**Spring suspension bracket for busbar trunking**

**Who needs it**
- Electricians hang long runs of 40 to 160 A busbar trunking below ceilings, from threaded rods already cut and fixed.
- Running nuts up each rod to level the trunking is slow overhead work. They need a bracket that goes on by hand.

**What it must fit**
- M8 threaded rod, ISO metric, 1.25 mm pitch.
- Trunking casing 95 mm high and 29 mm deep, with edges rounded 2 mm, hung on edge. The casing is earthed; the bracket carries no current.
- M6 screws into a wall, where there is one behind the trunking.
- M6 accessories on either side, two fixings 46 mm apart.

**Goals**
- Fixes to the rod without tools or nuts. Finger and thumb release it with 60 N or less.
- At least 75 mm of height adjustment after fitting, with the weight lifted off. The fitter can see where the rod ends.
- Carries 100 kg, also before the trunking has been secured.
- Trunking goes in and comes out from the front, with the bracket left hanging.
- Once secured, the trunking comes out only with a tool. Opening the bracket leaves no loose pieces to drop.

**Limits**
- 300 mm high, 70 mm front to back and 40 mm along the run, when closed.
- 300 g.
- Indoors, above ceilings and in plant rooms, with occasional condensation.

**Making**
- 30,000 a year.
- We are a sheet-metal pressing firm. Our punches cannot be narrower than the sheet is thick, and our folds need an inside radius of at least 0.8 times the thickness.

## Design

**What hangs on what**

100 kg is 981 N. The harder case is the open one: the casing lies in the bracket, nothing ties its front, and the full load is already there.

The casing must enter from the front, so the frame is a C with its back behind the trunking. The rod should pull close to the casing's centre, or the bracket hangs crooked. I place the casing's centre 31 mm from the rear face, the rod at about 34 mm and the bolt between the upper and lower halves at 35.5 mm, all within 5 mm.

One folded piece could reach from rod to trunking, but it would have to step forward above the casing, and it would be in the way on a wall. I make two: a hanger channel above and a stirrup below, joined by one M8 bolt. The stirrup can then be screwed to a wall on its own.

**Gripping a thread without a nut**

A nut would need 60 turns to cover 75 mm. Instead I use a leaf spring with two sloping wings, each with a window for the rod. At rest a wing stands 53° from the horizontal. An 11.7 mm window in 0.7 mm strip then leaves 11.7 cos 53° − 0.7 sin 53° = 6.5 mm, too little for an 8 mm rod. Pinching two finger lips turns each wing 11.5° and opens the passage to 8.3 mm.

Let go, the window ends drop into the thread. Opposite grooves are half a pitch out of step, so the ends must seat 7.5 pitches apart, and the two inner ends 22 pitches apart. Load steepens the upper wing, which narrows its passage and tightens the grip. The lower wing would open under load, so it only keeps the rod in line.

The clip is hardened spring steel, blanked along the strip so that its bends cross the grain, at 2.8 mm radius, four thicknesses. Its coating must not be electroplated, which could embrittle it. I estimate a 45 N pinch, still to be tested.

**The channel and its foot**

The clip lies on the channel's web. Two tabs pass through its slots and curl outward over it, leaving 0.2 mm for its back to bow. The gaps above and below the tabs are 1.6 mm, which our punches allow in 1.5 mm sheet. A strip of web closes above the tabs, so the flanges cannot spread.

The bolt pulls on a folded foot, 8 mm from its bend. Left as a plain cantilever, the foot would see 981 × 8 / (26 × 1.5² / 6) = 800 MPa, over twice the yield of S355. So I give it a tenon on each side, staked into deep cheeks. If the bend acts only as a hinge, the tenons take 981 × 8 / 10.3 = 760 N, or 51 MPa of shear over two sections of 5 × 1.5 mm. The cheeks also stop a 5 mm tapped nut plate from turning, and their lower lips straddle the stirrup with 0.3 mm a side to keep it square.

The bolt's tip stands 129 mm above the bracket's underside and the lower window's end about 219 mm, which gives 90 mm of travel. The clip brings the total height to 272 mm. A 60 mm slot in the web shows the rod's end from behind over the upper part of the travel.

**Keeping the C from opening**

A flat bar, 23 × 3.5 mm, would be just strong enough: 981 × 16.3 / 47 = 340 MPa. But it would open by 0.09 rad, or 2.6 mm at the casing's front edge, and its wall screws would foul the casing. I fold 1.5 mm S355 with 16 mm flanges on the back and 8.5 mm on the arms. The back's second moment of area rises from 82 to 2,000 mm⁴, and the casing rests on flange edges, with 14.5 mm behind it for screw heads.

The back is weakest where wall and accessory holes share a section. There 981 × 26.6 / 116 gives 225 MPa, and direct pull adds 20, against 355. Sheet of 2 mm would add about 60 g to stirrup and channel and break the 300 g limit.

The corners need joining. An arm held only by its 16 mm wide bend would see more than ten times the yield. Tongues on the back's flanges therefore butt into sockets in the arms' flanges, with two laser-welded seams on each side of a corner. With the rear seams as pivot, the front pair pulls 981 × 24 / 13 = 1,810 N over two lengths of 4.5 × 1.5 mm, or 135 MPa.

**A strap that cannot be dropped**

A snapped strap would open without a tool, and a separate bar would leave pieces in the fitter's hand. I hook a strap's toe through the lower arm and clamp its tapped tab under the upper arm with an M5 screw in an open notch.

Two turns lift the screw's head 1.6 mm. The strap sinks 0.8 mm onto its shoulders, so the washer stays caught behind two barbs 1.16 mm high. Lifted again, the washer clears them and the strap swings forward 99°. Shoulders stop it from falling through its slot; two staked ears stop it from rising out.

Bent sharp, the barbs would miss our fold limit of 0.8 × 1.5 = 1.2 mm. At that inside radius, with 2 mm of straight beyond the bend, they rise 1.2 (1 − cos 30°) + 2 sin 30° = 1.16 mm. They also take up 0.5 mm more length, so the upper arm reaches out 62 mm and keeps as much sheet in front of them as it is thick.

Shut, the strap ties the arms together. I estimate its share at 300 N, to be tested. On its tab that makes 300 × 5.6 / 8.3 = 200 MPa in 2 mm sheet; 1.5 mm would reach the yield.

**Making and putting together**

At 30,000 a year, progressive dies suit the stirrup and channel. The stirrup's last station coins its arms square, so that the seams close before welding in a jig. The strap runs from a narrow coil of its own width, and the nut plate is cropped from strip, drilled and tapped. Everything is zinc coated. The M8 × 16 bolt, its ribbed lock washer and the M5 × 10 screw with captive washer are bought.

Assembly starts with the clip laid over the channel's upright tabs. One press stroke curls these and stakes the tenons. The nut plate slides in, the stirrup comes up between the lips, and the bolt goes in from below at 10 N m. Its head stays 0.9 mm inside the flange edges, clear of the casing. The strap's toe is hooked in and staked, then the strap screw is tightened to 3 N m.

**Against the brief**

- **Rod fixing without tools:** met; pinched by hand, the clip opens to 8.3 mm for the 8 mm rod.
- **Pinch of 60 N or less:** to be tested; estimated at 45 N, and more once the wings are widened.
- **Adjustment of 75 mm:** met, 90 mm. The rod's end is visible from the open front, and partly from behind.
- **100 kg, open or shut:** missed as long as the clip's wings may yield near this load and nothing ends their pinch. The stirrup's back passes, but the rod grip, tabs and corner welds need pull tests before release, to 1.7 × 981 = 1,670 N as for cable supports, with the strap open. The back's edge yields there too, at 1.7 × 245 = 417 MPa, but must not give way.
- **Casing and front entry:** met, with a 96 × 30 mm opening. The open strap lies below the seat.
- **Tool to open, nothing loose:** met; the screw stays in the strap after its two turns, and comes out only after more than nine.
- **Wall screws and accessories:** met, with three holes in the back and two in each side.
- **Size:** met, 272 × 62 × 33 mm against 300 × 70 × 40 mm.
- **Mass:** met, 260 g.
- **Condensation:** to be tested. Curling the tabs after plating may craze their zinc.
- **Punches and folds:** met, also by the barbs, which bend at 1.2 mm inside.

Some weak spots stay open. Two in the clip could drop the trunking; both must be cured before release. The tightest clip on the largest rod may begin to yield near 100 kg; its wings must be wider beside the windows, by how much has to be worked out, since that stiffens the pinch. At 100 kg the clip bears on the tabs' edges at 981 / (2 × 0.7 × 1.8) = 390 MPa, so they will bed in slightly; how far the clip may sink there is still to be calculated. With the strap open, I expect the stirrup's inner corners to yield locally at the same load; the tongues must be broader at their roots, to a size not yet settled. No stop ends the pinch, and I expect a very hard squeeze, over about 70 N, to set the wings and loosen their grip; a stop must end it just past 11.5°. Where it bears has to be worked out together with the wings' new width. The model still lacks the wider wings, this stop and the broader tongues. About 20 N on the end of the open strap would bend it; it needs thicker sheet or a rest beneath it, neither of which is drawn.

design.py (build123d, millimetres) builds the pieces and their assembly, and ends with product, the parts list, where each made piece names the folder of its shop programs. Its other words: bodies: what moves as one, the first standing still; joins: how the copies of a body hold; joints: a tree, each at 0 in the pose drawn; after: joints that move first; holds_by: the pair that keeps a setting, or hand, or load; stops: copies that meet at the end of a range; order: each copy with the way it comes from, and how far; show: about six seconds of the product at work; stands: false if it is held, hung or bolted down; mounted: what a wall, door or bench holds; set: formed after fitting; comes_out: pulls right out; slack: loose by nature, but captive; limbs: a latch, tab or flap that bends as part of its piece; carries: the load of its use; yearly: how many are made in a year; spec: the ratings, loads, sizes and flows of such a product; turn: leaves its place by turning; tools: tool points with their payload.

FILE: design.py
"""Spring suspension bracket: hangs busbar trunking from an M8 threaded rod."""
from math import radians

from build123d import *


# Sheet
SHEET = "structural steel S355"  # the cold-forming grade S355MC, which bears the curls and the collar
T, R = 1.5, 1.2  # thickness of stirrup and channel, and the inside radius of their bends
RO = R + T
K = 0.38  # the neutral fibre of a tight bend, in thicknesses from its inside
CORNER = T / 2  # radius of punched corners
RELIEF = 0.8  # open corners reach this far past their bends

# Stirrup
STIRRUP_W, STIRRUP_H = 23, 113
UPPER_ARM, LOWER_ARM = 62, 55.5
ARM_FLANGE, BACK_FLANGE, LEAD_IN_R = 8.5, 16, 3
# Each arm folds up until its flanges butt on the shoulders and front edges of the back's tongues; these seams are laser welded
SEAM_FROM, TONGUE_FROM, TONGUE_TO, TONGUE_H, TONGUE_TAPER = 5, 10, 21, 4, 2
SLIT, SLIT_TO = 0.8, 15
WALL_HOLE_D, WALL_HOLE_W, WALL_PITCH = 8, 6.6, 23  # ISO 273 clearance for M6
SIDE_HOLE_D, SIDE_HOLE_AT = 6.5, 9.5
FLOOR_HOLE_AT = 10.5
NOTCH_W, NOTCH_L, TIP_NOTCH = 5.5, 10, 1.5
SLOT_PLAY = 0.25  # round the strap in its slot
BARB_W, BARB_L, BARB_RISE, BARB_X, BARB_ROOT = 2.4, 2, 30, 5.7, 60.45  # lanced; they latch the strap screw's washer
BARB_SLOT_W, BARB_SLOT_L = 2.5, 4.5  # the opening a barb rises from; behind its end a slot is punched first
BOLT_HOLE = 9

# Closing strap
STRAP_W = 12.5
TOE_W, SHOULDER_R = 9.5, 0.5  # only the toe passes the slot; the open strap stands on its shoulders
LIFT = 0.8  # with its screw slack the strap sinks so far, behind the barbs, and is lifted to open
STRAP_T, STRAP_R = 2, 1.6
STRAP_AT = 46  # its inner face, from the stirrup's back
SCREW_AT = 55.2  # far enough out for the collar to clear the bend
RIB_L, RIB_W, RIB_H, RIB_R, RIB_AT = 93, 2.4, 0.5, 0.8, 1.5
COLLAR_H = 1.2  # drawn collar for the M5 thread
EAR_W, EAR_L, EAR_AT, DENT_W, DENT_H = 1, 1.8, 3.7, 2.3, 0.6  # staked on the toe, so that it cannot rise out of its slot

# Hanger channel
CHANNEL_W, CHANNEL_H = 33, 132
FLANGE, FLANGE_R = 12, 2
BEND_BEVEL, FLANGE_BEVEL = 2.1, 9  # fall of the top edge at the end of the bend, and of the flange
CHEEK, CHEEK_H, CHEEK_RISE, CHEEK_DROP, CHEEK_FROM = 20, 17.5, 1.5, 7, 6.5
LIP_PLAY = 0.3
FOOT_W = 29
TENON_W, TENON_AT, MORTISE_W = 5, 13, 8
TENON_PLAY = 0.3  # above and below a tenon while the cheek folds over it; its end is then staked to fill this
SIGHT_W, SIGHT_L, SIGHT_AT = 10, 60, 76
TAB_W, TAB_ROOT, TAB_CURL = 10, 9.8, 270
TAB_PLAY = 0.2  # the clip's back bows so far under the tabs when it is pinched
TAB_GAP = 1.6  # cut round the tabs
CROWN_H, CROWN_R = 7, 3  # the web closes above the tabs, so that the flanges cannot spread
BOLT_AT = 35.5  # from the stirrup's back

# Nut plate
PLATE_D, PLATE_T = 16, 5

# Rod clip
CLIP_T, CLIP_R = 0.7, 2.8  # tempered strip bends at four thicknesses
CLIP_W, CLIP_BACK = 26, 18
WING_L, WING_END_W, WING_BEND, TAPER_FROM = 18.8, 24, 37, 5  # drawn free; the rod holds a wing 3 degrees further bent
# For ISO metric M8 x 1.25 rod: seated, a window's ends are 7.5 pitches apart and the two inner ends 22, so all four lie in grooves
WINDOW_W, WINDOW_L, WINDOW_R, WINDOW_AT = 9, 11.7, 2, 9.7
FINGER_L, FINGER_END_W = 15.5, 21
UPPER_FINGER, LOWER_FINGER = (43, 4), (33, 8)  # bend, corner radius
CLIP_SLOT_W, CLIP_SLOT_L = 3.9, 10.4
PINCH = 11.5  # degrees, at about 45 N; the passage for the rod opens from 6.5 to 8.3

# Bought: thread, length, across flats, head height; bore, outside, thickness
BOLT, BOLT_WASHER = (8, 16, 13, 5.3), (8.4, 13, 0.8)  # tightened to 10 N m
SCREW, SCREW_PITCH = (5, 10, 8, 3.5), 0.8  # tightened to 3 N m
SCREW_WASHER_D, SCREW_WASHER_T = 10, 1

# Worked out
STIRRUP_WEB = STIRRUP_W / 2 - RO  # half widths and heights of the flats
STIRRUP_BACK = STIRRUP_H / 2 - RO
TONGUE_Z = ARM_FLANGE - TONGUE_H
CHANNEL_WEB = CHANNEL_W / 2 - RO
CHANNEL_NECK, CHANNEL_ROOT = CHANNEL_WEB - RELIEF, RO + RELIEF
CHANNEL_AT = BOLT_AT - PLATE_D / 2 - RO
FOOT_D, LIP_Z = RO + PLATE_D, RO - CHEEK_DROP
LIP_L, TAB_TIP = CHANNEL_WEB - STIRRUP_W / 2 - LIP_PLAY, R - CLIP_T - TAB_PLAY
MORTISE_H = T + 2 * TENON_PLAY
STRAP_RO = STRAP_R + STRAP_T
STRAP_H = STRAP_T + STIRRUP_H - T
STRAP_BACK = STRAP_H / 2 - STRAP_RO
SHOULDER_Z = STRAP_T + T + LIFT - STRAP_H / 2
SLOT_W, SLOT_D = TOE_W + 2 * SLOT_PLAY, STRAP_RO + SLOT_PLAY
PIVOT_AT = STRAP_AT + STRAP_RO
SEAT_Z = STRAP_T + STIRRUP_H
CLIP_Y, CLIP_Z = -CHANNEL_AT - T, SEAT_Z + CHANNEL_H - TAB_W / 2

# Flange outlines, as (depth, height, corner radius); the stirrup's heights count from an arm's outer face
TONGUE = [(RO, ARM_FLANGE + SLIT), (SEAM_FROM, ARM_FLANGE, CORNER), (TONGUE_FROM, ARM_FLANGE, CORNER),
          (TONGUE_FROM + TONGUE_TAPER, TONGUE_Z, CORNER), (TONGUE_TO - TONGUE_TAPER, TONGUE_Z),
          (TONGUE_TO, ARM_FLANGE), (BACK_FLANGE, ARM_FLANGE, T)]
SOCKET = [(0, RO, CORNER), (0, ARM_FLANGE, T), (TONGUE_FROM - SLIT, ARM_FLANGE),
          (TONGUE_FROM + TONGUE_TAPER - SLIT, TONGUE_Z - SLIT, CORNER), (SLIT_TO, TONGUE_Z - SLIT, CORNER),
          (SLIT_TO, TONGUE_Z), (TONGUE_TO - TONGUE_TAPER, TONGUE_Z), (TONGUE_TO, ARM_FLANGE)]
UPPER_FLANGE = [*SOCKET, (UPPER_ARM, ARM_FLANGE, CORNER), (UPPER_ARM, RO)]
LOWER_FLANGE = [*SOCKET, (LOWER_ARM, ARM_FLANGE, LEAD_IN_R), (LOWER_ARM, RO)]
CHANNEL_FLANGE = [(RO, CHANNEL_ROOT), (CHEEK_FROM, CHANNEL_ROOT, CORNER), (CHEEK_FROM, LIP_Z), (CHEEK, LIP_Z),
                  (CHEEK, CHEEK_H, FLANGE_R), (FLANGE, CHEEK_H + CHEEK_RISE, FLANGE_R),
                  (FLANGE, CHANNEL_H - FLANGE_BEVEL, FLANGE_R), (RO, CHANNEL_H - BEND_BEVEL)]
# The reliefs at a tab and the crown, as (x, height)
UNDER_TAB = [(TAB_ROOT + RELIEF, CHANNEL_H - TAB_W - gap, CORNER) for gap in (TAB_GAP, 0)]
OVER_TAB = [(TAB_ROOT + RELIEF, CHANNEL_H + gap, CORNER) for gap in (0, TAB_GAP)]
CROWN = [(CHANNEL_NECK, CHANNEL_H + CROWN_H, CROWN_R), (CHANNEL_NECK, CHANNEL_H, CORNER)]
# A wing's edge, as (x, length from its root)
WING = [(CLIP_W / 2, 0), (CLIP_W / 2, TAPER_FROM), (WING_END_W / 2, WING_L)]

SIDE = Plane(origin=(0, 0, 0), x_dir=(0, -1, 0), z_dir=(-1, 0, 0))  # depth, height


def both_sides(half):
    """The whole outline from its right half."""
    return [*half, *[(-x, *rest) for x, *rest in reversed(half)]]


def panel(plane, corners, t=T):
    """Adds a flat of sheet on the plane; a corner is (x, y) or (x, y, radius)."""
    with BuildSketch(plane, mode=Mode.PRIVATE) as flat:
        Polygon(*[corner[:2] for corner in corners], align=None)
        for x, y, radius in [corner for corner in corners if len(corner) == 3]:
            fillet(flat.vertices().sort_by_distance((x, y, 0))[0], radius)
    extrude(flat.sketch, t, dir=plane.z_dir)


def fold(plane, start, end, angle=90, r=R, t=T):
    """Adds a bend to the left of the line from start to end, and gives the plane in which the sheet runs on."""
    start, end = Vector(start), Vector(end)
    edge = plane.location * Plane((start + end) / 2, x_dir=end - start, z_dir=(0, 0, 1)).location
    with BuildSketch(Plane(edge * Pos(Z=t / 2) * Rot(X=90)), mode=Mode.PRIVATE) as section:
        Rectangle((end - start).length, t)
    centre = Plane(edge * Pos(Z=r + t))
    revolve(section.sketch.face(), Axis(centre.origin, centre.x_dir), angle)
    return Plane(centre.location * Rot(X=angle) * Pos(Z=-r - t))


def tongue(width, length):
    """The outline of a straight leg with rounded corners."""
    return both_sides([(width / 2, 0), (width / 2, length, CORNER)])


def foot(staked):
    """Half of the channel's foot, as (x, depth); a tenon stands proud of its cheek until it is staked."""
    side, end = FOOT_W / 2, CHANNEL_W / 2 + (0 if staked else 2 * TENON_PLAY)
    near, far = TENON_AT - TENON_W / 2, TENON_AT + TENON_W / 2
    corners = [(CHANNEL_NECK, CHANNEL_ROOT), (side, CHANNEL_ROOT), (side, near), (end, near), (end, far), (side, far), (side, FOOT_D)]
    return [(*corner, CORNER) for corner in corners]


def make_stirrup():
    """A flanged C; tongues on the back's flanges are welded into the arms' flanges. Origin: middle of the back."""
    neck, shoulder = STIRRUP_WEB - RELIEF, STIRRUP_H / 2 - ARM_FLANGE - SLIT

    def at_arm(way, corners):
        return [(depth, way * (STIRRUP_H / 2 - height), *radius) for depth, height, *radius in corners]

    with BuildSketch() as wall_hole:
        Circle(WALL_HOLE_D / 2)
        Rectangle(WALL_HOLE_W, WALL_HOLE_D, mode=Mode.INTERSECT)
    with BuildPart() as stirrup:
        side = SIDE.offset(-STIRRUP_W / 2)
        panel(Plane.XZ, [(0, -STIRRUP_BACK), (neck, -STIRRUP_BACK), (neck, -shoulder, CORNER),
                         (STIRRUP_WEB, -shoulder), (STIRRUP_WEB, shoulder),
                         (neck, shoulder, CORNER), (neck, STIRRUP_BACK), (0, STIRRUP_BACK)])
        fold(Plane.XZ, (STIRRUP_WEB, shoulder), (STIRRUP_WEB, -shoulder))
        panel(side, at_arm(-1, TONGUE) + at_arm(1, TONGUE)[::-1])
        for way, length, flange in (1, UPPER_ARM, UPPER_FLANGE), (-1, LOWER_ARM, LOWER_FLANGE):
            arm = Plane((0, 0, way * STIRRUP_H / 2), x_dir=(1, 0, 0), z_dir=(0, 0, -way))
            root, tip = (STIRRUP_WEB, way * (RO + RELIEF)), (STIRRUP_WEB, way * length)
            fold(Plane.XZ, *[(0, way * STIRRUP_BACK), (neck, way * STIRRUP_BACK)][::way])
            panel(arm, [(0, way * RO), (neck, way * RO), (neck, root[1], CORNER), root, tip, (0, way * length)])
            fold(arm, *[tip, root][::way])
            panel(side, at_arm(way, flange))
        with Locations((BARB_X, -BARB_ROOT, (STIRRUP_H - T) / 2)):
            Box(BARB_SLOT_W, BARB_SLOT_L, T, align=(Align.CENTER, Align.MIN, Align.CENTER), mode=Mode.SUBTRACT)
        barb = fold(Plane.XY.offset(STIRRUP_H / 2 - T), (BARB_X - BARB_W / 2, -BARB_ROOT),
                    (BARB_X + BARB_W / 2, -BARB_ROOT), BARB_RISE)  # a barb rises toward the back
        panel(barb, both_sides([(BARB_W / 2, 0), (BARB_W / 2, BARB_L)]))
        mirror(about=Plane.YZ)
        with BuildSketch(Plane.XZ):  # for wall screws
            with GridLocations(0, WALL_PITCH, 1, 3):
                add(wall_hole.sketch)
        extrude(amount=T, mode=Mode.SUBTRACT)
        with BuildSketch(SIDE):
            with Locations((SIDE_HOLE_AT, WALL_PITCH), (SIDE_HOLE_AT, -WALL_PITCH)):
                Circle(SIDE_HOLE_D / 2)
        extrude(amount=STIRRUP_W / 2, both=True, mode=Mode.SUBTRACT)
        with BuildSketch(Plane.XY.offset(STIRRUP_H / 2 - T)):  # bolt hole, and the strap screw's open notch
            with Locations((0, -BOLT_AT)):
                Circle(BOLT_HOLE / 2)
            with Locations((0, -UPPER_ARM)):
                SlotOverall(2 * NOTCH_L, NOTCH_W, rotation=90)
        extrude(amount=T, mode=Mode.SUBTRACT)
        with BuildSketch(Plane.XY.offset(-STIRRUP_H / 2)):  # floor hole, the strap's slot, tip notch
            with Locations((0, -FLOOR_HOLE_AT)):
                add(wall_hole.sketch)
            with Locations((0, SLOT_D / 2 - PIVOT_AT)):
                RectangleRounded(SLOT_W, SLOT_D, CORNER)
            with Locations((0, -LOWER_ARM)):
                RectangleRounded(NOTCH_W, 2 * TIP_NOTCH, CORNER)
        extrude(amount=T, mode=Mode.SUBTRACT)
    return stirrup.part


def make_closing_strap(staked=True):
    """A ribbed strip with a toe below and a tapped tab above. Origin: middle of its inner face."""
    with BuildPart() as strap:
        half, neck = STRAP_W / 2, TOE_W / 2
        panel(Plane.XZ, both_sides([(neck, -STRAP_BACK), (neck, SHOULDER_Z, SHOULDER_R), (half, SHOULDER_Z), (half, STRAP_BACK)]), STRAP_T)
        toe = fold(Plane.XZ, (neck, -STRAP_BACK), (-neck, -STRAP_BACK), r=STRAP_R, t=STRAP_T)
        panel(toe, tongue(TOE_W, LOWER_ARM - PIVOT_AT), STRAP_T)
        tab = fold(Plane.XZ, (-half, STRAP_BACK), (half, STRAP_BACK), r=STRAP_R, t=STRAP_T)
        panel(tab, tongue(STRAP_W, UPPER_ARM - PIVOT_AT), STRAP_T)
        for face, mode in (STRAP_T, Mode.ADD), (0, Mode.SUBTRACT):  # the rib and its hollow
            with BuildSketch(Plane.XZ.offset(face)):
                with Locations((0, RIB_AT)):
                    RectangleRounded(RIB_W + 2 * RIB_H, RIB_L + 2 * RIB_H, RIB_R + RIB_H)
            extrude(amount=RIB_H, taper=45, mode=mode)
        with BuildSketch(tab):
            with Locations((0, SCREW_AT - PIVOT_AT)):
                Circle((SCREW[0] + STRAP_T) / 2)
        extrude(amount=STRAP_T + COLLAR_H)
        with Locations(tab.location * Pos(Y=SCREW_AT - PIVOT_AT)):
            Hole(SCREW[0] / 2, STRAP_T + COLLAR_H)
        if staked:  # two dents on top of the toe push out its ears
            with BuildSketch(toe.offset(STRAP_T)):
                with Locations((0, EAR_AT)), GridLocations(TOE_W - DENT_W, 0, 2, 1):
                    Rectangle(DENT_W, EAR_L)
            extrude(amount=-DENT_H, mode=Mode.SUBTRACT)
            with BuildSketch(toe):
                with Locations((0, EAR_AT)):
                    Rectangle(TOE_W + 2 * EAR_W, EAR_L)
            extrude(amount=STRAP_T - DENT_H)
    return strap.part


def make_hanger_channel(staked=True):
    """A channel whose foot is tenoned into its cheeks and whose tabs curl over the clip. Origin: under the back of the foot."""
    curl = TAB_CURL if staked else 90
    with BuildPart() as channel:
        top, root, neck = (CHANNEL_WEB, CHANNEL_H), (CHANNEL_WEB, CHANNEL_ROOT), (CHANNEL_NECK, RO)
        tab_edge = (TAB_ROOT, CHANNEL_H - TAB_W), (TAB_ROOT, CHANNEL_H)
        panel(Plane.XZ, [(0, UNDER_TAB[0][1]), *UNDER_TAB, *tab_edge, *OVER_TAB, (0, OVER_TAB[1][1]), (0, CROWN[0][1]),
                         *CROWN, top, root, (CHANNEL_NECK, CHANNEL_ROOT, CORNER), neck, (0, RO)])
        tip = TAB_TIP + radians(TAB_CURL - curl) * (R + K * T)
        panel(fold(Plane.XZ, *tab_edge, curl), both_sides([(TAB_W / 2, 0), (TAB_W / 2, tip)]))
        fold(Plane.XZ, top, root)
        centre = (CHANNEL_WEB, -RO, CHANNEL_H - BEND_BEVEL)
        with BuildSketch(Plane(centre), mode=Mode.PRIVATE) as bevel:  # the top edge winds down round the bend
            Rectangle(2 * RO, 2 * RO, align=(Align.MIN, Align.MAX))
        add(Solid.extrude_linear_with_rotation(bevel.sketch.face(), centre, (0, 0, BEND_BEVEL), 90), mode=Mode.SUBTRACT)
        side = SIDE.offset(-CHANNEL_W / 2)
        panel(side, CHANNEL_FLANGE)
        lip = fold(side, (CHEEK, LIP_Z), (CHEEK_FROM, LIP_Z))  # keeps the stirrup square
        panel(lip, tongue(CHEEK - CHEEK_FROM, LIP_L))
        with BuildSketch(side):
            with Locations((TENON_AT, T / 2)):
                SlotOverall(MORTISE_W, MORTISE_H)
                if staked:  # the tenon's upset end
                    Rectangle(TENON_W, MORTISE_H, mode=Mode.SUBTRACT)
        extrude(amount=T, mode=Mode.SUBTRACT)
        fold(Plane.XZ, neck, (0, RO))
        panel(Plane((0, 0, T), x_dir=(1, 0, 0), z_dir=(0, 0, -1)), [(0, RO), neck, *foot(staked), (0, FOOT_D)])
        mirror(about=Plane.YZ)
        with BuildSketch(Plane.XZ):  # shows the rod's end
            with Locations((0, SIGHT_AT)):
                SlotOverall(SIGHT_L, SIGHT_W, rotation=90)
        extrude(amount=T, mode=Mode.SUBTRACT)
        with Locations((0, CHANNEL_AT - BOLT_AT, T)):
            Hole(BOLT_HOLE / 2, T)
    return channel.part


def make_rod_clip():
    """A leaf spring; the ends of its two windows bite into the rod's thread. Origin: middle of its back."""
    with BuildPart() as clip:
        panel(Plane.XZ, both_sides([(CLIP_W / 2, -CLIP_BACK / 2), (CLIP_W / 2, CLIP_BACK / 2)]), CLIP_T)
        with BuildSketch(Plane.XZ):
            with GridLocations(2 * TAB_ROOT - CLIP_SLOT_W, 0, 2, 1):
                RectangleRounded(CLIP_SLOT_W, CLIP_SLOT_L, CLIP_T / 2)
        extrude(amount=CLIP_T, mode=Mode.SUBTRACT)
        for way, (bend, radius) in (1, UPPER_FINGER), (-1, LOWER_FINGER):
            x, z = way * CLIP_W / 2, way * CLIP_BACK / 2
            wing = fold(Plane.XZ, (-x, z), (x, z), WING_BEND, CLIP_R, CLIP_T)
            panel(wing, both_sides(WING), CLIP_T)
            with BuildSketch(wing):
                with Locations((0, WINDOW_AT)):
                    RectangleRounded(WINDOW_W, WINDOW_L, WINDOW_R)
            extrude(amount=CLIP_T, mode=Mode.SUBTRACT)
            finger = fold(wing, (-WING_END_W / 2, WING_L), (WING_END_W / 2, WING_L), bend, CLIP_R, CLIP_T)
            panel(finger, both_sides([(WING_END_W / 2, 0), (FINGER_END_W / 2, FINGER_L, radius)]), CLIP_T)
    return clip.part


def make_nut_plate():
    """Tapped M8; the cheeks keep it from turning."""
    with BuildPart() as plate:
        with BuildSketch():
            Rectangle(FOOT_W, PLATE_D)
        extrude(amount=PLATE_T)
        Hole(BOLT[0] / 2)
    return plate.part


def make_hex_screw(d, length, flats, head):
    with BuildPart() as screw:
        with BuildSketch():
            RegularPolygon(flats / 2, 6, major_radius=False)
        extrude(amount=head)
        Cone(flats / 2 + 1.7 * head, flats / 2, head, align=(Align.CENTER, Align.CENTER, Align.MIN), mode=Mode.INTERSECT)
        with BuildSketch():
            Circle(d / 2)
        extrude(amount=-length)
        chamfer(screw.edges().sort_by(Axis.Z)[0], 0.6)
    return screw.part


def make_washer(bore, outside, thickness):
    with BuildPart() as washer:
        with BuildSketch():
            Circle(outside / 2)
            Circle(bore / 2, mode=Mode.SUBTRACT)
        extrude(amount=thickness)
    return washer.part


def make_strap_screw():
    """Its washer turns freely but cannot pass the thread; drawn as one with the screw"""
    with BuildPart() as screw:
        add(make_hex_screw(*SCREW))
        with BuildSketch():
            Circle(SCREW_WASHER_D / 2)
        extrude(amount=-SCREW_WASHER_T)
    return screw.part


if __name__ == "__main__":
    bolt_z = SEAT_Z - T - BOLT_WASHER[2]
    assembly = Compound(children=[
        Location((0, 0, STRAP_T + STIRRUP_H / 2)) * make_stirrup(),  # Stirrup-1
        Location((0, -CHANNEL_AT, SEAT_Z)) * make_hanger_channel(),  # Hanger channel-1
        Location((0, CLIP_Y, CLIP_Z)) * make_rod_clip(),  # Rod clip-1
        Location((0, -BOLT_AT, SEAT_Z + T)) * make_nut_plate(),  # Nut plate-1
        Location((0, -BOLT_AT, bolt_z)) * make_washer(*BOLT_WASHER),  # Bolt washer-1
        Location((0, -BOLT_AT, bolt_z), (180, 0, 90)) * make_hex_screw(*BOLT),  # Joining bolt-1
        Location((0, -STRAP_AT, STRAP_H / 2)) * make_closing_strap(),  # Closing strap-1
        Location((0, -SCREW_AT, SEAT_Z + SCREW_WASHER_T), (0, 0, 30)) * make_strap_screw(),  # Strap screw-1
    ])

PIVOT = [0, -PIVOT_AT, STRAP_RO]
OPEN = 99  # the toe meets the back of its slot; let go, the strap sags a little further onto its ears
SLACK = 720  # two turns of its screw let the strap be lifted over the barbs
UNSCREWED = 360 * (SCREW[1] - SCREW_WASHER_T - T) / SCREW_PITCH
RATED = 981  # newtons
product = {
    "name": "Spring suspension bracket for busbar trunking",
    "yearly": 30000,
    "pieces": {
        "Stirrup": {"folder": "stirrup", "material": SHEET, "finish": "zinc steel"},
        "Hanger channel": {"folder": "hanger_channel", "material": SHEET, "finish": "zinc steel", "set": True},
        "Rod clip": {"folder": "rod_clip", "material": "spring steel", "finish": "zinc steel"},
        "Nut plate": {"folder": "nut_plate", "material": "mild steel S235", "finish": "zinc steel"},
        "Closing strap": {"folder": "closing_strap", "material": SHEET, "finish": "zinc steel", "set": True},
        "Joining bolt": {"bought": "ISO4017 M8x16", "finish": "zinc steel"},
        "Bolt washer": {"bought": "ribbed lock washer DIN 9250 S8, 8.4 x 13 x 0.8",
                        "material": "spring steel", "finish": "zinc steel", "grams": 0.5},
        "Strap screw": {"bought": "hexagon screw M5 x 10 with captive washer, class 8.8, ISO 10644",
                        "material": "steel", "finish": "zinc steel", "grams": 3.5,
                        "threads": [{"male": True, "d": SCREW[0], "pitch": SCREW_PITCH,
                                     "from": [0, 0, -SCREW_WASHER_T - SCREW_PITCH], "to": [0, 0, -SCREW[1]]}]},
    },
    "bodies": {"frame": ["Stirrup-1"], "strap": ["Closing strap-1"], "screw": ["Strap screw-1"]},
    "joins": [["Hanger channel-1", "Rod clip-1", "stake"]],  # tabs curled over the clip
    "joints": [
        {"name": "swing", "type": "hinge", "on": "frame", "moves": "strap", "at": PIVOT, "axis": [1, 0, 0],
         "range": [0, OPEN], "slack": True, "after": {"slacken": SLACK}, "holds_by": ["Strap screw-1", "Stirrup-1"]},
        {"name": "slacken", "type": "screw", "on": "strap", "moves": "screw", "at": [0, -SCREW_AT, SEAT_Z],
         "axis": [0, 0, 1], "pitch": SCREW_PITCH, "range": [0, UNSCREWED], "comes_out": True},
    ],
    "stops": [{"joint": "swing", "at": OPEN, "between": ["Closing strap-1", "Stirrup-1"]},
              {"joint": "slacken", "at": 0, "between": ["Strap screw-1", "Stirrup-1"]}],
    "limbs": [  # a wing flexes along its length, and no stop ends the pinch
        {"name": "upper wing", "of": "Rod clip-1", "box": [[-15, -35, CLIP_BACK / 2], [15, 1, 40]],
         "at": [0, CLIP_Y - CLIP_T / 2, CLIP_Z + CLIP_BACK / 2], "axis": [1, 0, 0], "range": [0, PINCH]},
        {"name": "lower wing", "of": "Rod clip-1", "box": [[-15, -35, -40], [15, 1, -CLIP_BACK / 2]],
         "at": [0, CLIP_Y - CLIP_T / 2, CLIP_Z - CLIP_BACK / 2], "axis": [-1, 0, 0], "range": [0, PINCH]},
    ],
    "order": [
        {"put": ["Hanger channel-1"]},
        {"put": ["Rod clip-1"], "from": [0, -1, 0], "travel": 30},
        {"put": ["Nut plate-1"], "from": [0, -1, 0], "travel": 30},
        {"put": ["Stirrup-1"], "from": [0, 0, -1], "travel": 30},
        {"put": ["Bolt washer-1"], "path": [[0, 0, -20], [40, 0, 0]]},
        {"put": ["Joining bolt-1"], "path": [[0, 0, -30], [40, 0, 0]]},
        {"put": ["Closing strap-1"], "turn": {"at": PIVOT, "axis": [1, 0, 0], "angle": 90}, "path": [[0, 0, 10], [0, -30, 0]]},
        {"put": ["Strap screw-1"], "path": [[0, 0, 15], [0, -30, 0]]},
    ],
    "show": [
        {"move": {"upper wing": PINCH, "lower wing": PINCH}, "seconds": 0.6},
        {"move": {"upper wing": 0, "lower wing": 0}, "seconds": 0.4},
        {"move": {"slacken": SLACK}, "seconds": 1},
        {"move": {"swing": OPEN}, "seconds": 1.5},
        {"move": {"swing": 0}, "seconds": 1.5},
        {"move": {"slacken": 0}, "seconds": 1},
    ],
    "carries": [{"on": ["Stirrup-1"], "newtons": RATED}],
    "stands": False,
    "mounted": ["Rod clip-1"],  # only the ends of its windows bear, on the installer's rod
    "spec": {
        "size": [33, 62, 272], "grams": 260,
        "mates": [["Rod clip-1", "threaded rod M8"], ["Stirrup-1", "busbar trunking"]],
        "swap": {"pull": [0, -1, 0], "grip": "Closing strap-1", "release": "slacken", "live": False, "tools": True},  # the trunking's way out
        "volts": 500, "amps": 160, "hz": 50, "watts_lost": 0,  # the trunking's rating; the bracket carries no current
        "loads": [{"on": "Stirrup-1", "newtons": RATED, "way": [0, 0, -1], "at": [0, -(BACK_FLANGE + STRAP_AT) / 2, STRAP_T + ARM_FLANGE]}],
    },
}
